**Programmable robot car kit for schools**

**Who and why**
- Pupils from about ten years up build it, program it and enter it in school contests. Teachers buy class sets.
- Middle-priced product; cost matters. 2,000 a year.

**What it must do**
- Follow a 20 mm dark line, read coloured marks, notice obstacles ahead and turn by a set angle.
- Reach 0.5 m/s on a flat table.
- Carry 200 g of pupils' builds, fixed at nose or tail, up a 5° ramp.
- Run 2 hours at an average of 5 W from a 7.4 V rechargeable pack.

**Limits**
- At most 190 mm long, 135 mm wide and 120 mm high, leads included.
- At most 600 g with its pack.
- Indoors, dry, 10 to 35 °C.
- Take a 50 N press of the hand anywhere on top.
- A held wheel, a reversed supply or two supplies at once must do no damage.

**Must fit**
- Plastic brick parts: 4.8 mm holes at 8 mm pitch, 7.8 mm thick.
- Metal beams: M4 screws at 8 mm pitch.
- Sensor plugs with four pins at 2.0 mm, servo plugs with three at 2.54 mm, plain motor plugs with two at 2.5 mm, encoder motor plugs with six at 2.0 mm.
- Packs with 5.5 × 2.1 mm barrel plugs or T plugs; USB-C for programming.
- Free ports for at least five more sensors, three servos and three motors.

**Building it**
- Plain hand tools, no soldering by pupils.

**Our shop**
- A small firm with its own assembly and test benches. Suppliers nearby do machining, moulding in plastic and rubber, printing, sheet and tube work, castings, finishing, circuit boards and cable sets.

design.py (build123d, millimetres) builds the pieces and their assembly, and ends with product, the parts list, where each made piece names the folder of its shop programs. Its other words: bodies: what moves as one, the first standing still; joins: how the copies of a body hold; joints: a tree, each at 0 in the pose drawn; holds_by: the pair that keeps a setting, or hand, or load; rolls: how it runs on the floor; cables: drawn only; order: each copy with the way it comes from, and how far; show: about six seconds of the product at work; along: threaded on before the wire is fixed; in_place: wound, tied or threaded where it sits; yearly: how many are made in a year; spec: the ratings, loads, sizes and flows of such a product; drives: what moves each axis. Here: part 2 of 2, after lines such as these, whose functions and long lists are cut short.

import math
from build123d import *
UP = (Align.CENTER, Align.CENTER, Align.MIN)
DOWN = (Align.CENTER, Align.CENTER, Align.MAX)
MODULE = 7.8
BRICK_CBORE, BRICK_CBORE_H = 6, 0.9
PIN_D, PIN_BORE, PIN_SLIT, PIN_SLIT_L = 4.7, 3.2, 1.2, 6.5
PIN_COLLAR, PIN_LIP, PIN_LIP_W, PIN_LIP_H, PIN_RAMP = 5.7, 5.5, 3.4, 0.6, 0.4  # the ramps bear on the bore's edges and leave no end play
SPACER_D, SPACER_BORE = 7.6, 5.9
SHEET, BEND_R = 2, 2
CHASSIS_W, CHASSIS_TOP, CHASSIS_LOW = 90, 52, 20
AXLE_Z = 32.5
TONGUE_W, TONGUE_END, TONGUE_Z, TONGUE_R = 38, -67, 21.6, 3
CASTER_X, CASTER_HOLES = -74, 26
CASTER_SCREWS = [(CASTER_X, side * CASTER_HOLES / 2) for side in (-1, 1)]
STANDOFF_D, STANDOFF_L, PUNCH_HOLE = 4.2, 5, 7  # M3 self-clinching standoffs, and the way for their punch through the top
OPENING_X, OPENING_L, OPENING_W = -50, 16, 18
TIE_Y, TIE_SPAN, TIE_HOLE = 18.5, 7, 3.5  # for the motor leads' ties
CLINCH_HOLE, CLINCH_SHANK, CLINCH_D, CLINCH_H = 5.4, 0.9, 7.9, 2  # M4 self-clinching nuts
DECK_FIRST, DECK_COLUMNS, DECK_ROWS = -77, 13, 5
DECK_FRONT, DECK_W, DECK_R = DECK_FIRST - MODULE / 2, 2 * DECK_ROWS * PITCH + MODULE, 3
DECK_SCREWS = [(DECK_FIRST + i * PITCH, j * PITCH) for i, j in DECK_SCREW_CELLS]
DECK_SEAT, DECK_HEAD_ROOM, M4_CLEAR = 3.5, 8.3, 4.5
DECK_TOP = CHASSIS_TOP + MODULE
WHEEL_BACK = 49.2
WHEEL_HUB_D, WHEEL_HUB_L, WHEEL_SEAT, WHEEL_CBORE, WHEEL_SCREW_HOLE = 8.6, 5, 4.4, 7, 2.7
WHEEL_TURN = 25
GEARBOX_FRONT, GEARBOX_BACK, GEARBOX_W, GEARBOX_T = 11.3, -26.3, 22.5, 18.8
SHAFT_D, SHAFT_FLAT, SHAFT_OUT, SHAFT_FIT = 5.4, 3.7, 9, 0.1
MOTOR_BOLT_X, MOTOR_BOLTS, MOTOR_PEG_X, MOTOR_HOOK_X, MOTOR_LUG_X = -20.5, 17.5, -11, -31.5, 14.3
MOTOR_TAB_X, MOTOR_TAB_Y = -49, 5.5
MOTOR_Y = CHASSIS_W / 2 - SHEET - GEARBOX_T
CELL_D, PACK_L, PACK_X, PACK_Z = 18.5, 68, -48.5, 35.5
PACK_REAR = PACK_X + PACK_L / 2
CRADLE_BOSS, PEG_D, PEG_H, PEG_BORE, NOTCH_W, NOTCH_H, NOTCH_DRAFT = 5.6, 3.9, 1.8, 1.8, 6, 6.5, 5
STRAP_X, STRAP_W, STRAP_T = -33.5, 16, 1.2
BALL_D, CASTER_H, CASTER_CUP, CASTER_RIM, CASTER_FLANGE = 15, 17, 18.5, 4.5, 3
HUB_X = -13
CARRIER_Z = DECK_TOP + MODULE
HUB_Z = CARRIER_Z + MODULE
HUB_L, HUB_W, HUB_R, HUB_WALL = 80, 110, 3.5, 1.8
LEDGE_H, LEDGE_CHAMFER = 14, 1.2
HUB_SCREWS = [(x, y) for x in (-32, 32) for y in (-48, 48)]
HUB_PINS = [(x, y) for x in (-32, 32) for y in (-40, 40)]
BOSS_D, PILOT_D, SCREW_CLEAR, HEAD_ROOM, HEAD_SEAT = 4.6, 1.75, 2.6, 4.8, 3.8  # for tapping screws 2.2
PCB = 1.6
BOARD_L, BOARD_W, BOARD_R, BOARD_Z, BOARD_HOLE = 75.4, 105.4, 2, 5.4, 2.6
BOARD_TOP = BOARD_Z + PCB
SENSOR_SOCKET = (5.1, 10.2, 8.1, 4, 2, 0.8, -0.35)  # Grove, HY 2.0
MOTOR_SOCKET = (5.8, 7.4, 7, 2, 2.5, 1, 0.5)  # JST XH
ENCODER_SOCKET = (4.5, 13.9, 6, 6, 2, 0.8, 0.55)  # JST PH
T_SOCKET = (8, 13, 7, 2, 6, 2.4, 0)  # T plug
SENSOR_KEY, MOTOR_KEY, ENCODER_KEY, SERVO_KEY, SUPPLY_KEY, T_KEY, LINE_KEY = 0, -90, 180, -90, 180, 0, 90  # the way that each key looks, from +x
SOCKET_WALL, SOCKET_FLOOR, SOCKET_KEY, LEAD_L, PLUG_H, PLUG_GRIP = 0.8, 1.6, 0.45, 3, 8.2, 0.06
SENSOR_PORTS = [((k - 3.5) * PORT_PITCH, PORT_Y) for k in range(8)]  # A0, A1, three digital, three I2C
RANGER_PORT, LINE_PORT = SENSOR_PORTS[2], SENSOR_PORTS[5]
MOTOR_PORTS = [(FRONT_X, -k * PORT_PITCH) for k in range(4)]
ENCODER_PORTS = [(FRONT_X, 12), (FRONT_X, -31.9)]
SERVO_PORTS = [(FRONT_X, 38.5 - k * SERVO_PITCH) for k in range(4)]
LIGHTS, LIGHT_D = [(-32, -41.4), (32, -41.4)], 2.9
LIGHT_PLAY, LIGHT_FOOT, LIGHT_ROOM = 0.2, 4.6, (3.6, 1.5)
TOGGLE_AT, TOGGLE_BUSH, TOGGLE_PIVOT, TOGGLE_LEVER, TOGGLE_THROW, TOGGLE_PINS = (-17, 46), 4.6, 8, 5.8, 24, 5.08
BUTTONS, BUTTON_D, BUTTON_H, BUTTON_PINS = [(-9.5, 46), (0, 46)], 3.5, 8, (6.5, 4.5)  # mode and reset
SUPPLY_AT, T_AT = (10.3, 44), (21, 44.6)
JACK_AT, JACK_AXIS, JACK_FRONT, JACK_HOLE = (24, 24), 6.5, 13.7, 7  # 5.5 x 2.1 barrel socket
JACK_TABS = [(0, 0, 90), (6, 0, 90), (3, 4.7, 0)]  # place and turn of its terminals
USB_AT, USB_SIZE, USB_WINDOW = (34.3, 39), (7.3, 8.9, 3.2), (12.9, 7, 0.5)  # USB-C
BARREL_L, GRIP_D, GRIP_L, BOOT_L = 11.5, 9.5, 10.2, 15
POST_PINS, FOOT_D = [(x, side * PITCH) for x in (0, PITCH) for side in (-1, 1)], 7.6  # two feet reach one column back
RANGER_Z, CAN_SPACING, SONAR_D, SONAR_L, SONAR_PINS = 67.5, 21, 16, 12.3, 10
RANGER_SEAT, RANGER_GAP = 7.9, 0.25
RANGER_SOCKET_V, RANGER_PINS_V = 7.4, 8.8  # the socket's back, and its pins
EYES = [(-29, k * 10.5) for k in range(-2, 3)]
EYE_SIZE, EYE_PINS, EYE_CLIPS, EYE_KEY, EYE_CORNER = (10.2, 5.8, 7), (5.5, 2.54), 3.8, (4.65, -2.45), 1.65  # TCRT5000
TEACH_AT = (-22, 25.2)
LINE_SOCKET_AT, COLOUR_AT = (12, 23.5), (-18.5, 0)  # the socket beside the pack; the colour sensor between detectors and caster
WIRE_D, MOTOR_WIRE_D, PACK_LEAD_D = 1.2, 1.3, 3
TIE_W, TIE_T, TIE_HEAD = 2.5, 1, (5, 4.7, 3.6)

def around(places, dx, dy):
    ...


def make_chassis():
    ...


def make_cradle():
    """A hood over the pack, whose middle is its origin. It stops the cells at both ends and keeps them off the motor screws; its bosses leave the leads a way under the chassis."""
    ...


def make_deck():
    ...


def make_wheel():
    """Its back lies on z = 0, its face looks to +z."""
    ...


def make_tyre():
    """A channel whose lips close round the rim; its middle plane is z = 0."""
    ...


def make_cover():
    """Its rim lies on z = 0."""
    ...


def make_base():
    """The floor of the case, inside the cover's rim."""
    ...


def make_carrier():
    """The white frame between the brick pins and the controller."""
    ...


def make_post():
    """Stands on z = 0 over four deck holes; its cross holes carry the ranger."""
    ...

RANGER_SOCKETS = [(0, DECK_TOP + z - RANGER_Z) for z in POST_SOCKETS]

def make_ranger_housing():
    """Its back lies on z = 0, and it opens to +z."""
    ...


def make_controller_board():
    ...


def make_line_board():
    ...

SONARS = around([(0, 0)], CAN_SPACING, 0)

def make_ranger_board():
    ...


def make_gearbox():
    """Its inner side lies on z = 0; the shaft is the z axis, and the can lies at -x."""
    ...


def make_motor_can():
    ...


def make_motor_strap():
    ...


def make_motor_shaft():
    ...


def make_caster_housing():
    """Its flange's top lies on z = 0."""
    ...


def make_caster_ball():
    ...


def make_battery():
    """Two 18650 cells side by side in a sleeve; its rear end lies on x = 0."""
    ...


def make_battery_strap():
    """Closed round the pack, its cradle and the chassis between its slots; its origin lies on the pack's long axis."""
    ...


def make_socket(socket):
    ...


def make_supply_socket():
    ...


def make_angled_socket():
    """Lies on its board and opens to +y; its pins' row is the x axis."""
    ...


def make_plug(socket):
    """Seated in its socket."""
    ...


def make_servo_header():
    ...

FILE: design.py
def make_jack():
    """The barrel socket; its mouth looks to +x."""
    with BuildPart() as jack:
        with Locations((JACK_FRONT - 1.75, 0)):
            Box(3.5, 9, 11, align=UP)
        with Locations((JACK_FRONT - 7.25, 0)):
            Box(14.5, 9, JACK_AXIS, align=UP)
        with Locations(Location((JACK_FRONT, 0, JACK_AXIS), (0, -90, 0))):
            Cylinder(4.1, 14.5, align=UP)
            Cylinder(2.75, 9.5, align=UP, mode=Mode.SUBTRACT)
            with Locations((0, 0, 1)):
                Cylinder(1, 8.5, align=UP)  # centre pin
        with Locations(*[Location((x, y, 0), (0, 0, turn)) for x, y, turn in JACK_TABS]):
            Box(2.2, 0.5, 2 * LEAD_L)
    return jack.part


def make_power_plug():
    """The pack's angled plug; its barrel points to -x from the origin."""
    with BuildPart() as plug:
        with Locations(Rot(0, 90, 0)):
            Cylinder(GRIP_D / 2, GRIP_L, align=UP)
        fillet(plug.edges().group_by(Axis.X)[-1], 1.8)
        with Locations((GRIP_L / 2 + 0.6, 0)):
            Cone(2.4, 3.8, BOOT_L, align=DOWN)
        with Locations(Rot(0, -90, 0)):
            Cylinder(2.75 + PLUG_GRIP / 2, BARREL_L, align=UP)
            with Locations((0, 0, 2)):
                Cylinder(1.05, BARREL_L, align=UP, mode=Mode.SUBTRACT)
    return plug.part


def make_usb_socket():
    length, width, height = USB_SIZE
    with BuildPart() as usb:
        with BuildSketch(Plane.YZ.offset(length / 2)):
            with Locations((0, height / 2)):
                RectangleRounded(width, height, 1.3)
        extrude(amount=-length)
        with BuildSketch(Plane.YZ.offset(length / 2)):
            with Locations((0, height / 2)):
                RectangleRounded(8.3, 2.6, 1.1)
                Rectangle(6.7, 0.7, mode=Mode.SUBTRACT)
        extrude(amount=-6.2, mode=Mode.SUBTRACT)
    return usb.part


def make_toggle_body():
    with BuildPart() as body:
        Box(5, 8, 5, align=UP)
        Cylinder(TOGGLE_BUSH / 2, TOGGLE_PIVOT + 1, align=UP)
        with Locations((0, 0, TOGGLE_PIVOT)):
            Sphere(1.65, mode=Mode.SUBTRACT)
        with Locations(*around([(0, 0)], 0, TOGGLE_PINS)):
            Cylinder(0.5, LEAD_L, align=DOWN)
    return body.part


def make_toggle_lever():
    with BuildPart() as lever:
        Sphere(1.6)
        Cone(0.8, 1.15, TOGGLE_LEVER, align=UP)
        with Locations((0, 0, TOGGLE_LEVER)):
            Sphere(1.2)
    return lever.part


def make_button_body():
    with BuildPart() as body:
        Box(6, 6, 3.5, align=UP)
        with Locations((0, 0, 2.2)):
            Cylinder(BUTTON_D / 2 + 0.05, 2, align=UP, mode=Mode.SUBTRACT)
        with Locations(*[(x, y, -LEAD_L) for x, y in around([(0, 0)], *BUTTON_PINS)]):
            Box(0.6, 0.7, LEAD_L + 1.3, align=UP)
    return body.part


def make_button_stem():
    with BuildPart() as stem:
        with Locations((0, 0, 2.2)):
            Cylinder(BUTTON_D / 2, BUTTON_H - 2.2, align=UP)
        chamfer(stem.edges().group_by(Axis.Z)[-1], 0.2)
    return stem.part


def make_light_pipe():
    """Stands on the board over its LED; its shoulder keeps it under the cover."""
    with BuildPart() as pipe:
        Cylinder(LIGHT_D / 2, LEDGE_H - BOARD_TOP + 0.3, align=UP)
        chamfer(pipe.edges().group_by(Axis.Z)[-1], 0.3)
        Cylinder(LIGHT_FOOT / 2, LEDGE_H - HUB_WALL - BOARD_TOP - LIGHT_PLAY, align=UP)
        Cylinder(LIGHT_ROOM[0] / 2, LIGHT_ROOM[1], align=UP, mode=Mode.SUBTRACT)
    return pipe.part


def make_sonar():
    with BuildPart() as can:
        Cylinder(SONAR_D / 2, SONAR_L, align=UP)
        fillet(can.edges().group_by(Axis.Z)[-1], 0.5)
        with Locations((0, 0, SONAR_L)):
            Cylinder(SONAR_D / 2 - 1.5, 1, align=DOWN, mode=Mode.SUBTRACT)
        with Locations(*around([(0, 0)], 0, SONAR_PINS)):
            Cylinder(0.5, LEAD_L, align=DOWN)
    return can.part


def make_sonar_mesh():
    with BuildPart() as mesh:
        with Locations((0, 0, SONAR_L - 1)):
            Cylinder(SONAR_D / 2 - 1.5, 0.4, align=UP)
    return mesh.part


def make_line_eye():
    with BuildPart() as eye:
        Box(*EYE_SIZE[:2], EYE_SIZE[2] - 1.5, align=UP)
        chamfer(eye.edges().filter_by(Axis.Z).group_by(Axis.X)[0], EYE_CORNER)  # at the emitter's end
        Box(1, EYE_SIZE[1], EYE_SIZE[2], align=UP)  # baffle
        with Locations(*around([(0, 0)], EYE_PINS[0], 0)):
            Cylinder(1.5, EYE_SIZE[2], align=UP)
        fillet(eye.edges().group_by(Axis.Z)[-1].filter_by(GeomType.CIRCLE), 1.2)
        with Locations(*around([(0, 0)], *EYE_PINS)):
            Cylinder(0.3, PCB + 0.8, align=DOWN)
        with Locations(*around([(0, 0)], 0, EYE_CLIPS)):
            Cone(0.6, 1.2, PCB + 1.6, align=DOWN)  # clips
    return eye.part


def make_teach_button():
    with BuildPart() as button:
        Box(6, 3.6, 2.4, align=UP)
        Box(3, 1.6, 3.2, align=UP)
    return button.part


# ---------------------------------------------------------------- bought: fasteners

def make_brick_pin(modules):
    """One module below its collar and the rest above; its ends are slit, with lips that are ramped both ways."""
    ends = (-MODULE + 0.05, (modules - 1) * MODULE - 0.05)
    with BuildPart() as pin:
        with BuildSketch(Plane.XZ):
            for end, way in zip(ends, (1, -1)):
                lip = [(0, end), (PIN_D / 2, end), (PIN_LIP / 2, end + way * PIN_LIP_H), (PIN_D / 2, end + way * (PIN_LIP_H + PIN_RAMP)), (0, end + way * (PIN_LIP_H + PIN_RAMP))]
                Polygon(*lip[::way], align=None)
        revolve(axis=Axis.Z)
        Box(PIN_COLLAR, PIN_LIP_W, 6 * MODULE, mode=Mode.INTERSECT)
        with Locations((0, 0, ends[0])):
            Cylinder(PIN_D / 2, ends[1] - ends[0], align=UP)
        Cylinder(PIN_COLLAR / 2, 2 * BRICK_CBORE_H - 0.1)
        Cylinder(PIN_BORE / 2, 6 * MODULE, mode=Mode.SUBTRACT)
        with Locations(*[(0, 0, z) for z in ends]):
            Box(PIN_SLIT, PIN_COLLAR, 2 * PIN_SLIT_L, mode=Mode.SUBTRACT)
    return pin.part


def make_brick_spacer():
    with BuildPart() as spacer:
        Cylinder(SPACER_D / 2, MODULE, align=UP)
        Cylinder(SPACER_BORE / 2, MODULE, align=UP, mode=Mode.SUBTRACT)
    return spacer.part


def make_standoff():
    with BuildPart() as standoff:
        Cylinder(STANDOFF_D / 2, STANDOFF_L, align=UP)
        Cylinder(1.5, STANDOFF_L, align=UP, mode=Mode.SUBTRACT)
    return standoff.part


def make_screw(d, length, head_d, head_h, pointed=False, key=0):
    """A domed head on z = 0, with a hexagon socket of that key or else a cross."""
    with BuildPart() as screw:
        Cylinder(head_d / 2, head_h, align=UP)
        fillet(screw.edges().group_by(Axis.Z)[-1], 0.8 * head_h if key else 0.5 * head_h)
        Cylinder(d / 2, length, align=DOWN)
        tip = screw.edges().group_by(Axis.Z)[0]
        chamfer(tip, 0.35 * d if pointed else 0.1 * d)
        with BuildSketch(Plane.XY.offset(head_h)):
            if key:
                RegularPolygon(key / 2, 6, major_radius=False)
            else:
                Rectangle(d, 0.22 * d)
                Rectangle(0.22 * d, d)
        extrude(amount=-0.6 * head_h, mode=Mode.SUBTRACT)
    return screw.part


def make_lock_nut():
    """ISO 10511 M3."""
    with BuildPart() as nut:
        with BuildSketch():
            RegularPolygon(2.75, 6, major_radius=False)
        extrude(amount=2.4)
        with Locations((0, 0, 2.4)):
            Cone(2.6, 2.2, 1.6, align=UP)  # collar round the nylon ring
        Cylinder(1.5, 4, align=UP, mode=Mode.SUBTRACT)
    return nut.part


def make_clinch_nut():
    with BuildPart() as nut:
        Cylinder(CLINCH_D / 2, CLINCH_H, align=UP)
        Cylinder(CLINCH_HOLE / 2, CLINCH_SHANK, align=DOWN)
        Cylinder(2, 2 * CLINCH_H, mode=Mode.SUBTRACT)
    return nut.part


def make_cable_tie():
    """Closed through two holes of the chassis and round the leads under it; the chassis's underside lies on z = 0."""
    inside, drop = TIE_SPAN - TIE_HOLE + 1, MOTOR_WIRE_D
    with BuildPart() as tie:
        with BuildSketch(Plane.XZ):
            with Locations((0, (SHEET - drop) / 2)):
                RectangleRounded(inside + 2 * TIE_T, SHEET + drop + 2 * TIE_T, TIE_T)
                Rectangle(inside, SHEET + drop, mode=Mode.SUBTRACT)
        extrude(amount=TIE_W / 2, both=True)
        with Locations((inside / 2 + TIE_HEAD[0] / 2 - TIE_T / 2, 0, -drop)):
            Box(*TIE_HEAD, align=DOWN)
    return tie.part


# ---------------------------------------------------------------- places

SIDES = (-1, 1)  # left, right
FLIP, QUARTER = Rot(180, 0, 0), Rot(0, 0, 90)
outward = lambda side, x, y, z: Location((x, side * y, z), (-90 * side, 0, 0))
MOTORS = [outward(side, 0, MOTOR_Y, AXLE_Z) for side in SIDES]
WHEELS = [outward(side, 0, WHEEL_BACK, AXLE_Z) * Rot(0, 0, side * WHEEL_TURN) for side in SIDES]
SHAFTS = [place * Rot(0, 0, side * WHEEL_TURN) for place, side in zip(MOTORS, SIDES)]
BOLTS = [(side, AXLE_Z + k * MOTOR_BOLTS / 2) for side in SIDES for k in (-1, 1)]
HUB = Pos(HUB_X, 0, HUB_Z)
on_hub = lambda at, key=0: HUB * Pos(*at, BOARD_TOP) * Rot(0, 0, key)
LINE = Pos(CASTER_X, 0, CASTER_H)
RANGER = Plane((DECK_FRONT, 0, RANGER_Z), (0, -1, 0), (-1, 0, 0)).location
on_ranger = lambda at: RANGER * Pos(*at, RANGER_SEAT + PCB)
RANGER_PLUG = on_ranger((0, RANGER_SOCKET_V)) * Plane((0, 0, SENSOR_SOCKET[0] / 2), (0, 0, 1), (0, 1, 0)).location
LINE_PLUG = LINE * Pos(*LINE_SOCKET_AT, PCB) * Rot(0, 0, LINE_KEY)
RANGER_HUB_PLUG, LINE_HUB_PLUG = on_hub(RANGER_PORT, SENSOR_KEY), on_hub(LINE_PORT, SENSOR_KEY)
POWER_PLUG = on_hub(JACK_AT) * Pos(JACK_FRONT + 2.6, 0, JACK_AXIS)
TOGGLE = on_hub(TOGGLE_AT) * Pos(0, 0, TOGGLE_PIVOT)

if __name__ == "__main__":
    wheel, tyre, gearbox, can, motor_strap, shaft = make_wheel(), make_tyre(), make_gearbox(), make_motor_can(), make_motor_strap(), make_motor_shaft()
    sensor_socket, motor_socket, encoder_socket, header = make_socket(SENSOR_SOCKET), make_socket(MOTOR_SOCKET), make_socket(ENCODER_SOCKET), make_servo_header()
    sensor_plug, motor_plug, button, stem, light_pipe = make_plug(SENSOR_SOCKET), make_plug(MOTOR_SOCKET), make_button_body(), make_button_stem(), make_light_pipe()
    sonar, mesh, eye = make_sonar(), make_sonar_mesh(), make_line_eye()
    pin, long_pin, brick_spacer, standoff, nut = make_brick_pin(2), make_brick_pin(3), make_brick_spacer(), make_standoff(), make_lock_nut()
    clinch_nut, tie = make_clinch_nut(), make_cable_tie()
    motor_screw, caster_screw, deck_screw = make_screw(3, 25, 5.6, 2.4), make_screw(3, 8, 5.6, 2.4), make_screw(4, 8, 7.6, 2.2, key=2.5)
    case_screw, wheel_screw = make_screw(2.2, 16, 4.2, 1.8, pointed=True), make_screw(2.5, 6, 5, 2.1)
    assembly = Compound(children=[
        Pos() * make_chassis(),  # Chassis-1
        *[Pos(x, y, CHASSIS_TOP - SHEET) * FLIP * clinch_nut for x, y in DECK_SCREWS],  # Deck nut
        Pos(DECK_FIRST, 0, CHASSIS_TOP) * make_deck(),  # Deck-1
        *[Pos(x, y, CHASSIS_TOP + DECK_SEAT) * deck_screw for x, y in DECK_SCREWS],  # Deck screw
        *[place * gearbox for place in MOTORS],  # Gearbox
        *[place * can for place in MOTORS],  # Motor
        *[place * motor_strap for place in MOTORS],  # Motor strap
        *[place * shaft for place in SHAFTS],  # Output shaft
        *[outward(side, MOTOR_BOLT_X, CHASSIS_W / 2, z) * motor_screw for side, z in BOLTS],  # Motor screw
        *[outward(side, MOTOR_BOLT_X, MOTOR_Y, z) * FLIP * nut for side, z in BOLTS],  # Motor nut
        *[Pos(OPENING_X, side * TIE_Y, CHASSIS_TOP - SHEET) * tie for side in SIDES],  # Cable tie
        *[place * wheel for place in WHEELS],  # Wheel
        *[place * Pos(0, 0, MODULE / 2) * tyre for place in WHEELS],  # Tyre
        *[place * Pos(0, 0, WHEEL_SEAT) * wheel_screw for place in WHEELS],  # Wheel screw
        LINE * QUARTER * make_caster_housing(),  # Caster housing-1
        Pos(CASTER_X, 0, BALL_D / 2) * make_caster_ball(),  # Caster ball-1
        *[Pos(x, y, CASTER_H - CASTER_FLANGE) * FLIP * caster_screw for x, y in CASTER_SCREWS],  # Caster screw
        *[Pos(x, y, TONGUE_Z + SHEET) * FLIP * standoff for x, y in CASTER_SCREWS],  # Caster standoff
        LINE * make_line_board(),  # Line board-1
        *[LINE * Pos(*at) * FLIP * eye for at in EYES],  # Line detector
        LINE * Pos(*TEACH_AT, PCB) * make_teach_button(),  # Teach button-1
        LINE_PLUG * sensor_socket,  # Line socket-1
        Pos(PACK_REAR, 0, PACK_Z) * make_battery(),  # Battery-1
        Pos(PACK_X, 0, PACK_Z) * make_cradle(),  # Pack cradle-1
        Pos(STRAP_X, 0, PACK_Z) * make_battery_strap(),  # Battery strap-1
        Pos(DECK_FIRST, 0, DECK_TOP) * make_post(),  # Ranger post-1
        *[Pos(DECK_FIRST + x, y, DECK_TOP) * pin for x, y in POST_PINS],  # Brick pin
        *[RANGER * Pos(*at) * pin for at in RANGER_SOCKETS],  # Brick pin
        RANGER * make_ranger_housing(),  # Ranger housing-1
        RANGER * Pos(0, 0, RANGER_SEAT) * make_ranger_board(),  # Ranger board-1
        *[on_ranger(at) * sonar for at in SONARS],  # Ultrasonic transducer
        *[on_ranger(at) * mesh for at in SONARS],  # Transducer mesh
        on_ranger((0, RANGER_PINS_V)) * make_angled_socket(),  # Ranger socket-1
        *[Pos(HUB_X + x, y, DECK_TOP) * long_pin for x, y in HUB_PINS],  # Long brick pin
        *[Pos(HUB_X + x, y, DECK_TOP) * brick_spacer for x, y in HUB_PINS],  # Brick spacer
        Pos(HUB_X, 0, CARRIER_Z) * make_carrier(),  # Carrier frame-1
        HUB * make_base(),  # Controller base-1
        HUB * make_cover(),  # Controller cover-1
        *[Pos(HUB_X + x, y, CARRIER_Z + HEAD_SEAT) * FLIP * case_screw for x, y in HUB_SCREWS],  # Case screw
        HUB * Pos(0, 0, BOARD_Z) * make_controller_board(),  # Controller board-1
        *[on_hub(at, SENSOR_KEY) * sensor_socket for at in SENSOR_PORTS[:2]],  # Analogue socket
        *[on_hub(at, SENSOR_KEY) * sensor_socket for at in SENSOR_PORTS[2:5]],  # Digital socket
        *[on_hub(at, SENSOR_KEY) * sensor_socket for at in SENSOR_PORTS[5:]],  # I2C socket
        *[on_hub(at, MOTOR_KEY) * motor_socket for at in MOTOR_PORTS],  # Motor socket
        *[on_hub(at, ENCODER_KEY) * encoder_socket for at in ENCODER_PORTS],  # Encoder socket
        *[on_hub(at, SERVO_KEY) * header for at in SERVO_PORTS],  # Servo header
        on_hub(SUPPLY_AT, SUPPLY_KEY) * make_supply_socket(),  # Supply socket-1
        on_hub(T_AT, T_KEY) * make_socket(T_SOCKET),  # T socket-1
        on_hub(JACK_AT) * make_jack(),  # Barrel socket-1
        on_hub(USB_AT) * make_usb_socket(),  # USB socket-1
        on_hub(TOGGLE_AT) * make_toggle_body(),  # Power switch-1
        TOGGLE * Rot(0, -TOGGLE_THROW / 2, 0) * make_toggle_lever(),  # Power switch lever-1
        *[on_hub(at) * button for at in BUTTONS],  # Push button
        *[on_hub(at) * stem for at in BUTTONS],  # Push button stem
        *[on_hub(at) * light_pipe for at in LIGHTS],  # Light pipe
        *[place * sensor_plug for place in (RANGER_PLUG, LINE_PLUG, RANGER_HUB_PLUG, LINE_HUB_PLUG)],  # Sensor plug
        *[on_hub(at, MOTOR_KEY) * motor_plug for at in MOTOR_PORTS[:2]],  # Motor plug
        POWER_PLUG * make_power_plug(),  # Power plug-1
    ])


# ---------------------------------------------------------------- leads

def headings(points):
    """The direction at each point, as its neighbours give it."""
    legs = [Vector(), *[(b - a).normalized() for a, b in zip(points, points[1:])], Vector()]
    return [(a + b).normalized() for a, b in zip(legs, legs[1:])]


def lead(points, d, colour):
    points = [Vector(p) for p in points]
    return {"d": d, "finish": f"{colour} plastic", "through": [["chassis", [round(v, 2) for v in p], [round(v, 3) for v in way]] for p, way in zip(points, headings(points))]}


def ribbon(rows):
    """Four wires side by side; each row is a point of the middle line and the step from one wire to the next, which is turned square to that line."""
    middle, steps = ([Vector(v) for v in column] for column in zip(*rows))
    steps = [(step - way * step.dot(way)).normalized() * step.length for step, way in zip(steps, headings(middle))]
    return [lead([p + step * (k - 1.5) for p, step in zip(middle, steps)], WIRE_D, colour) for k, colour in enumerate(("black", "#d8202c", "#f2c010", "white"))]


def mouth(place, socket, up, along=0):
    """A point over the contacts of a seated plug."""
    return (place * Pos(socket[6], along, SOCKET_FLOOR + PLUG_H + up)).position


def at_plug(place, *ups):
    """A ribbon's rows over a Grove plug. Both leads are straight: black, ground, lies on pin 4 at every plug's own +y."""
    return [(mouth(place, SENSOR_SOCKET, up), mouth(place, SENSOR_SOCKET, up, -SENSOR_SOCKET[4]) - mouth(place, SENSOR_SOCKET, up)) for up in ups]


BY_X, BY_Y, TURNING = (WIRE_D, 0, 0), (0, WIRE_D, 0), (0.72 * WIRE_D, 0.72 * WIRE_D, 0)
TWIST = [(1.3, 0, 0), (1.2, 0, -0.6), (0.8, -1.1, -0.8)]  # a quarter turn in the arch over a socket
UNDER_Z = HUB_Z - 2  # between the carrier's rail and the case
TIED_Z = CHASSIS_TOP - SHEET - MOTOR_WIRE_D / 2
OVER_Z = CHASSIS_TOP - SHEET - 2  # between the cradle and the chassis
RANGER_LEAD = [*at_plug(RANGER_PLUG, 0, 1), ((-91.2, 0, 89), (0, 1.7, 0)), ((-87, 0, 91.5), (0, 1.4, 0)), ((-80, 0, 91), BY_Y), ((-71, 0, 87.5), BY_Y),
               ((-63.5, 0, 81.5), BY_Y), ((-57, 0, 74), BY_Y), ((-51.5, 0, 68), BY_Y), ((-44, 0, 66.3), BY_Y), ((-36, -1, 68.5), BY_Y), ((-26.5, -7, 72.5), TURNING), ((-22, -20, UNDER_Z), BY_X),
               ((-22, -44, UNDER_Z), BY_X), ((-22.5, -53.5, UNDER_Z), BY_X), ((-24, -58, 76.5), BY_X), ((-26, -59, 84), BY_X), ((-27.5, -57.5, 91.5), BY_X),
               *zip([(-27, -53.5, 96.5), (-25.5, -49.5, 98), (-24.2, -45.5, 96)], TWIST), *at_plug(RANGER_HUB_PLUG, 1, 0)]
LINE_LEAD = [*at_plug(LINE_PLUG, 0, 3), ((-61, 23, 42), BY_X), ((-60, 21, 46.5), BY_X), ((-59, 16.5, OVER_Z), BY_X), ((-55.5, 3, OVER_Z), BY_X), ((-54.6, -2, 49.3), BY_X),
             ((-54, -5, 53.5), BY_X), ((-52, -8, 60), BY_X), ((-46, -13, 63.5), TURNING), ((-35, -17, 64), BY_Y), ((-20, -19, 64.5), BY_Y), ((-10, -24, 67), TURNING),
             ((-6.5, -33, 71.5), BY_X), ((-5, -42, UNDER_Z), BY_X), ((-2.5, -50, UNDER_Z), BY_X), ((0.5, -56, 74), BY_X),
             ((1.5, -59.5, 78.5), BY_X), ((-1, -61, 85.5), BY_X), ((-5, -59, 94.5), BY_X), *zip([(-6, -54, 100), (-4.8, -49.5, 101), (-3.3, -45.4, 97.5)], TWIST),
             *at_plug(LINE_HUB_PLUG, 1, 0)]
MOTOR_LEADS = {  # from each tab up to its tie; then through the opening, and in an arch to its plug
    (0, "#e0203c"): [(-50.5, -4, 48.5), (-52.5, 1.5, 52), (-55.5, 4, 58.5), (-58, 5.5, 62.5), (-63, 8, 67), (-69, 8, 76), (-70.5, 8, 83), (-68, 6, 94), (-62, 4, 101), (-54.5, 2, 103.5), (-47.5, 0.5, 101)],
    (0, "black"): [(-49, -4, 48), (-51, 2, 52.5), (-54, 4.5, 58.5), (-56.5, 6.5, 63), (-61, 9.5, 67.5), (-66.5, 9.5, 77), (-67.5, 9.5, 85), (-65, 7.5, 94), (-59.5, 5.5, 100), (-52.5, 3.5, 102), (-45, 1.2, 100)],
    (1, "#e0203c"): [(-50.5, 6.5, 49.9), (-50.5, 3.7, 54), (-51.5, 5, 60), (-55, 5, 66.5), (-58, 4.5, 73), (-60, 4, 81), (-61, 2, 90), (-59.5, -2.5, 100), (-55, -5, 105.5), (-49, -7, 103.5), (-45.3, -7, 98.5)],
    (1, "black"): [(-49, 6.5, 49.9), (-49, 3.7, 54), (-50, 5, 60.5), (-53.5, 6, 66.5), (-56, 5.5, 73), (-58, 4.5, 81), (-58.5, 2, 90.5), (-57, -3.5, 99.5), (-52.5, -7, 102), (-46.5, -8.5, 101), (-43, -7.5, 97.5)],
}
RISERS = {1: [(-49.5, 24, 41), (-50.3, 23.8, 45), (-50.6, 22.5, 48.2)], -1: [(-48.6, 23, 29), (-47.8, 22.5, 33), (-47.6, 23, 40), (-48.4, 23.6, 45), (-49.2, 22.5, 48.2)]}  # from the upper and the lower tab
cables = ribbon(RANGER_LEAD) + ribbon(LINE_LEAD)
for (k, colour), way in MOTOR_LEADS.items():
    side, pole = SIDES[k], -1 if colour == "black" else 1
    tab = [(MOTOR_TAB_X, MOTOR_Y, AXLE_Z + pole * MOTOR_TAB_Y)]
    tied = [(OPENING_X - pole * MOTOR_WIRE_D / 2, TIE_Y + along, TIED_Z) for along in (1, -1, -8)]
    plug = [mouth(on_hub(MOTOR_PORTS[k], MOTOR_KEY), MOTOR_SOCKET, up, -pole * MOTOR_SOCKET[4] / 2) for up in (1.5, 0)]
    cables.append(lead([(x, side * y, z) for x, y, z in tab + RISERS[pole] + tied] + way + plug, MOTOR_WIRE_D, colour))
BOOT = (POWER_PLUG * Pos(GRIP_L / 2 + 0.6, 0, -BOOT_L)).position
cables.append(lead([BOOT, BOOT - Vector(0, 0, 1.5), (34, 24, 67.5), (39, 23, 60.5), (41, 17, 50), (34, 10, 42), (16, 3, 37),
                    (PACK_REAR + 6, 0, PACK_Z), (PACK_REAR, 0, PACK_Z)], PACK_LEAD_D, "black"))


# ---------------------------------------------------------------- product

def copies(name, *numbers):
    return [f"{name}-{n}" for n in numbers]


def bought(name, material, finish, grams, **more):
    return {"bought": name, "material": material, "finish": finish, "grams": grams, **more}


def put(names, way, travel):
    return {"put": [names] if isinstance(names, str) else names, "from": way, "travel": travel}


ABOVE, BELOW, AHEAD, BEHIND = [0, 0, 1], [0, 0, -1], [-1, 0, 0], [1, 0, 0]
GEARMOTOR = "geared DC motor, TT size, blue, 1:48, 3-6 V, 200 rpm, 1 A stalled, single steel shaft tapped M2.5, suppressed by a capacitor in its end cap"
CASTER = "ball caster, 15 mm steel ball, 17 high, two M3 holes 26 apart"
SONAR = "ultrasonic transducer 40 kHz, 16 mm"
TOGGLE_SWITCH = "sub-miniature toggle switch for boards, on-off, 5 A 28 V"
TACT_SWITCH = "tact switch 6 x 6, 8 high, straight legs, 12 V 50 mA"
HUB_PARTS = (copies("Analogue socket", 1, 2) + copies("Digital socket", 1, 2, 3) + copies("I2C socket", 1, 2, 3) + copies("Motor socket", 1, 2, 3, 4) + copies("Encoder socket", 1, 2)
             + copies("Servo header", 1, 2, 3, 4) + ["Supply socket-1", "T socket-1", "Barrel socket-1", "USB socket-1"])
DETECTORS = copies("Line detector", 1, 2, 3, 4, 5)
PLUGGED = [("Sensor plug-1", "Ranger socket-1"), ("Sensor plug-2", "Line socket-1"), ("Sensor plug-3", "Digital socket-1"), ("Sensor plug-4", "I2C socket-1"),
           ("Motor plug-1", "Motor socket-1"), ("Motor plug-2", "Motor socket-2"), ("Power plug-1", "Barrel socket-1")]
NAMED_SIDES = ((1, "left wheel", -1), (2, "right wheel", 1))

product = {
    "name": "Programmable two-wheel robot car",
    "yearly": 2000,
    "pieces": {
        "Chassis": {"folder": "chassis", "material": "aluminium 5052-H32", "finish": "#0a7fc8 anodised aluminium"},
        "Deck": {"folder": "deck", "material": "ABS", "finish": "#101012 plastic"},
        "Wheel": {"folder": "wheel", "material": "ABS", "finish": "#e4e2dc plastic"},
        "Tyre": {"folder": "tyre", "material": "rubber NR", "finish": "black rubber"},
        "Controller cover": {"folder": "cover", "material": "ABS", "finish": "#18181a plastic"},
        "Controller base": {"folder": "base", "material": "ABS", "finish": "#18181a plastic"},
        "Carrier frame": {"folder": "carrier", "material": "ABS", "finish": "#e8e4e0 plastic"},
        "Ranger post": {"folder": "post", "material": "ABS", "finish": "#101012 plastic"},
        "Ranger housing": {"folder": "ranger_housing", "material": "ABS", "finish": "#1488f0 plastic"},
        "Pack cradle": {"folder": "cradle", "material": "ABS", "finish": "#101012 plastic"},
        "Controller board": {"folder": "controller_board", "material": "FR4", "finish": "#14304a plastic"},
        "Line board": {"folder": "line_board", "material": "FR4", "finish": "#14304a plastic"},
        "Ranger board": {"folder": "ranger_board", "material": "FR4", "finish": "#14304a plastic"},
        "Gearbox": bought(GEARMOTOR, "abs", "#2a78c8 plastic", 10.5),
        "Motor": bought(GEARMOTOR, "zinc steel", "zinc steel", 17),
        "Motor strap": bought(GEARMOTOR, "pc", "clear", 0.4, flexible=True),
        "Output shaft": bought(GEARMOTOR, "steel", "zinc steel", 5.1, threads=[{"male": False, "d": 2.5, "pitch": 0.45, "from": [0, 0, GEARBOX_T + SHAFT_OUT], "to": [0, 0, GEARBOX_T + SHAFT_OUT - 6]}]),  # with its nylon gear
        "Caster housing": bought(CASTER, "pa6", "black plastic", 2.4),
        "Caster ball": bought(CASTER, "bearing steel", "chrome", 13.9),
        "Battery": bought("lithium-ion battery pack 2S 18650, 7.4 V 2 Ah, with protection board and thermistor", "pvc sleeve", "#2458b0 plastic", 95),
        "Battery strap": bought("hook-and-loop battery strap 16 x 200, rubber-faced against slip", "fabric", "black fabric", 2, flexible=True),
        "Line detector": bought("reflective optical sensor TCRT5000", "pc", "black plastic", 0.3),
        "Teach button": bought("tactile switch 6 x 3.6, surface mount", "pa6", "white plastic", 0.1),
        "Ultrasonic transducer": bought(SONAR, "aluminium", "aluminium", 2.2),
        "Transducer mesh": bought(SONAR, "steel", "black plastic", 0.1),
        "Analogue socket": bought("Grove socket, 4 pins at 2.0, upright, yellow, 2 A", "pa6", "#d8d414 plastic", 0.4),
        "Digital socket": bought("Grove socket, 4 pins at 2.0, upright, white, 2 A", "pa6", "white plastic", 0.4),
        "I2C socket": bought("Grove socket, 4 pins at 2.0, upright, red, 2 A", "pa6", "#e01c2c plastic", 0.4),
        "Line socket": bought("Grove socket, 4 pins at 2.0, upright, red, 2 A", "pa6", "#e01c2c plastic", 0.4),
        "Ranger socket": bought("Grove socket, 4 pins at 2.0, angled, white, 2 A", "pa6", "white plastic", 0.4),
        "Motor socket": bought("JST XH socket B2B-XH-A, 3 A", "pa6", "white plastic", 0.3),
        "Supply socket": bought("JST VH socket B2P-VH-FB-B, shrouded, 10 A", "pbt", "white plastic", 1),
        "Encoder socket": bought("JST PH socket B6B-PH-K, 2 A", "pa6", "white plastic", 0.4),
        "Servo header": bought("pin header 1 x 3, 2.54 pitch, 3 A", "pbt", "black plastic", 0.2),
        "T socket": bought("T plug inlet for boards, shrouded, 25 A", "pa6", "#901c1c plastic", 1.8),
        "Barrel socket": bought("power jack PJ-102AH for plugs 5.5 x 2.1, 24 V 5 A", "pbt", "black plastic", 1.65),
        "USB socket": bought("USB-C socket, 16 pins, surface mount", "stainless steel", "nickel", 0.8),
        "Power switch": bought(TOGGLE_SWITCH, "brass", "nickel", 1.6),
        "Power switch lever": bought(TOGGLE_SWITCH, "brass", "chrome", 0.4),
        "Push button": bought(TACT_SWITCH, "pa6", "black plastic", 0.25),
        "Push button stem": bought(TACT_SWITCH, "pom", "grey plastic", 0.07),
        "Light pipe": bought("light pipe 2.9, shouldered, 7.3 high", "pc", "#c8c8c8 plastic", 0.1),
        "Sensor plug": bought("Grove plug, 4 pins at 2.0, on its flat lead", "pa6", "white plastic", 0.3),
        "Motor plug": bought("JST XH plug XHP-2, on the motor's lead", "pa6", "white plastic", 0.2),
        "Power plug": bought("angled DC barrel plug 5.5 x 2.1, on the pack's lead", "pvc", "black plastic", 4),
        "Brick pin": bought("brick-system snap pin, 2 modules", "pom", "black plastic", 0.2),
        "Long brick pin": bought("brick-system snap pin, 3 modules", "pom", "black plastic", 0.3),
        "Brick spacer": bought("brick-system round spacer, 1 module", "abs", "#3c4040 plastic", 0.2),
        "Cable tie": bought("cable tie 2.5 x 100, nylon, 80 N", "pa66", "black plastic", 0.2, flexible=True),
        "Deck screw": {"bought": "ISO7380 M4x8 with locking patch", "finish": "zinc steel"},
        "Deck nut": {"bought": "CLINCH M4"},
        "Motor screw": {"bought": "ISO7045 M3x25"},
        "Motor nut": {"bought": "ISO10511 M3"},
        "Caster screw": {"bought": "ISO7045 M3x8 with locking patch"},
        "Caster standoff": {"bought": "STANDOFF M3x5"},
        "Case screw": {"bought": "TAPPING 2.2x16"},
        "Wheel screw": bought("pan-head machine screw M2.5 x 6 with locking patch, black", "steel", "blackened steel", 0.4, threads=[{"male": True, "d": 2.5, "pitch": 0.45, "from": [0, 0, 0], "to": [0, 0, -6]}]),
    },
    "bodies": {"chassis": ["Chassis-1"], **{name: [f"{piece}-{n}" for piece in ("Output shaft", "Wheel", "Tyre", "Wheel screw")] for n, name, _ in NAMED_SIDES},
               "caster": ["Caster ball-1"], "power switch": ["Power switch lever-1"]},
    "joins": [[part, "Controller board-1", "solder"] for part in HUB_PARTS + ["Power switch-1"] + copies("Push button", 1, 2)]
    + [[part, "Line board-1", "solder"] for part in DETECTORS + ["Teach button-1", "Line socket-1"]]
    + [[part, "Ranger board-1", "solder"] for part in copies("Ultrasonic transducer", 1, 2) + ["Ranger socket-1"]]
    + [[plug, socket, "press"] for plug, socket in PLUGGED]
    + [[nut, "Chassis-1", "press"] for nut in copies("Deck nut", 1, 2, 3, 4) + copies("Caster standoff", 1, 2)]
    + [[tie, "Chassis-1", "tie"] for tie in copies("Cable tie", 1, 2)]  # shut by their ratchets
    + [[f"Tyre-{n}", f"Wheel-{n}", "press"] for n in (1, 2)]  # stretched on, with a lip at each side of the rim
    + [[f"Brick pin-{n}", other, "snap"] for n in (1, 2, 3, 4) for other in ("Deck-1", "Ranger post-1")]
    + [[f"Brick pin-{n}", other, "snap"] for n in (5, 6) for other in ("Ranger post-1", "Ranger housing-1")]
    + [[f"Long brick pin-{n}", other, "snap"] for n in (1, 2, 3, 4) for other in ("Deck-1", "Carrier frame-1")]
    + [["Ranger board-1", "Ranger housing-1", "snap"]]
    + [["Battery strap-1", other, "tie"] for other in ("Battery-1", "Chassis-1")],  # pulled tight and shut by hook and loop

    "joints": [{"name": name, "type": "hinge", "on": "chassis", "moves": name, "at": [0, side * WHEEL_BACK, AXLE_Z], "axis": [0, -1, 0]} for _, name, side in NAMED_SIDES]
    + [{"name": "caster", "type": "hinge", "on": "chassis", "moves": "caster", "at": [CASTER_X, 0, BALL_D / 2], "axis": [0, -1, 0]},
       {"name": "power switch", "type": "hinge", "on": "chassis", "moves": "power switch", "at": list(TOGGLE.position), "axis": [0, 1, 0], "range": [0, TOGGLE_THROW],
        "holds_by": ["Power switch lever-1", "Power switch-1"]}],  # by the spring past centre inside the switch
    "drives": [{"joint": name, "by": [f"Gearbox-{n}", f"Output shaft-{n}"], "rated": 0.02, "peak": 0.08, "speed": 1200, "brake": False} for n, name, _ in NAMED_SIDES],
    "rolls": {"along": [-1, 0, 0], "wheels": [["left wheel", "Tyre-1"], ["right wheel", "Tyre-2"], ["caster", "Caster ball-1"]]},
    # Rails: pack 7.4 V (8.4 full), through the barrel socket, its diode, a 5 A resettable fuse and the power switch to VM; the switch cuts every drive.
    #   The T socket and the VH socket have a Schottky diode each too: a free inlet is dead, no source feeds another, and a reversed one does nothing.
    #   The pack has its own protection and is unplugged for charging.
    #   VM: six transistor bridges, each with its gate driver, pulsed at 20 kHz by the processor, which ramps each change of speed and holds the wheel motors to 6 V mean.
    #     Each channel chops at 1 A, the motors' rated stall current, and has a resettable fuse that holds 0.5 A and opens on a held wheel.
    #     Left motor: M1, first red and black pair. Right motor: M2, second pair. E1 and E2 alike: motor, ground, A, B, 3.3 V, motor.
    #     The main fuse carries six motors at their lasting 0.37 A and the 1.6 A that the 5 V rail draws at most.
    #   5 V, 2 A, from a TPS5430: four servo headers, pulsed at 50 Hz by a PCA9685, and the 3.3 V regulator, which USB-C can feed too.
    #   3.3 V, 0.5 A: ESP32-S3, gyro, pulse chip, encoder sockets; the ranger on D3/D4 by the first flat lead; the line board on I2C by the second.
    "cables": cables,
    "order": [
        {"put": ["Chassis-1"]},
        put(copies("Deck nut", 1, 2, 3, 4), BELOW, 35),  # pressed in after anodising
        put(copies("Caster standoff", 1, 2), ABOVE, 40),  # likewise, through the holes in the top
        *[step for n, _, side in NAMED_SIDES for step in (
            {"put": [f"{piece}-{n}" for piece in ("Gearbox", "Motor", "Motor strap", "Output shaft")], "path": [[0, -12 * side, 0], [0, 0, -40]]},
            put(copies("Motor screw", 2 * n - 1, 2 * n), [0, side, 0], 30),
            {"put": copies("Motor nut", 2 * n - 1, 2 * n), "path": [[0, -8 * side, 0], [0, 0, -30]]})],
        {"put": copies("Cable tie", 1, 2), "in_place": "tied"},
        {"group": "line sensor", "steps": [{"put": ["Line board-1"]}, put(DETECTORS, BELOW, 10), put(["Teach button-1", "Line socket-1"], ABOVE, 10), put("Sensor plug-2", ABOVE, 12)]},
        put("@line sensor", BELOW, 30),
        put(["Caster housing-1", "Caster ball-1"], BELOW, 20),
        put(copies("Caster screw", 1, 2), BELOW, 25),
        {"group": "pack in its cradle", "steps": [{"put": ["Pack cradle-1"]}, put("Battery-1", BELOW, 20)]},
        {"put": ["@pack in its cradle"], "path": [[0, 0, -PEG_H - 0.4], [145, 0, 0]]},  # from the rear, with the leads drawn up through the opening
        {"put": ["Battery strap-1"], "in_place": "tied"},
        put("Deck-1", ABOVE, 20),
        put(copies("Deck screw", 1, 2, 3, 4), ABOVE, 20),
        put(copies("Brick pin", 1, 2, 3, 4) + copies("Long brick pin", 1, 2, 3, 4), ABOVE, 15),
        put(["Ranger post-1"] + copies("Brick spacer", 1, 2, 3, 4), ABOVE, 20),
        put(copies("Brick pin", 5, 6), AHEAD, 30),
        {"group": "ranger", "steps": [
            {"group": "ranger module", "steps": [{"put": ["Ranger board-1"]}, *[put([f"Ultrasonic transducer-{n}", f"Transducer mesh-{n}"], AHEAD, 10) for n in (1, 2)], put("Ranger socket-1", AHEAD, 20)]},
            {"put": ["Ranger housing-1"]}, put("@ranger module", AHEAD, 20)]},
        put("@ranger", AHEAD, 40),
        {"group": "controller", "steps": [
            {"group": "main board", "steps": [{"put": ["Controller board-1"]}, put(HUB_PARTS, ABOVE, 15), put(["Power switch-1", "Power switch lever-1"], ABOVE, 15),
                                              *[put([f"Push button-{n}", f"Push button stem-{n}"], ABOVE, 15) for n in (1, 2)]]},
            {"put": ["Controller cover-1"]}, put(copies("Light pipe", 1, 2), BELOW, 20), put("@main board", BELOW, 30), put("Controller base-1", BELOW, 15), put("Carrier frame-1", BELOW, 15),
            put(copies("Case screw", 1, 2, 3, 4), BELOW, 25)]},
        put("@controller", ABOVE, 30),
        *[step for n, name, side in NAMED_SIDES for step in (
            {"group": name + " with tyre", "steps": [{"put": [f"Wheel-{n}"]}, put(f"Tyre-{n}", [0, side, 0], 20)]},
            put(f"@{name} with tyre", [0, side, 0], 25), put(f"Wheel screw-{n}", [0, side, 0], 20))],
        put(copies("Sensor plug", 1, 3, 4) + copies("Motor plug", 1, 2), ABOVE, 25),
        put("Power plug-1", BEHIND, 30),
    ],
    "show": [{"move": {"power switch": TOGGLE_THROW}, "seconds": 0.5}, {"move": {"roll": 260}, "seconds": 2}, {"move": {"roll": -80}, "seconds": 2}, {"move": {"roll": 0}, "seconds": 1},
             {"move": {"power switch": 0}, "seconds": 0.5}],
    "spec": {"size": [169, 118, 102], "grams": 555,
             "volts": 7.4, "watts": 5, "run_hours": 2,
             "loads": [{"on": "Controller cover-1", "newtons": 50, "way": BELOW}]},  # a hand presses the controller onto its pins
}
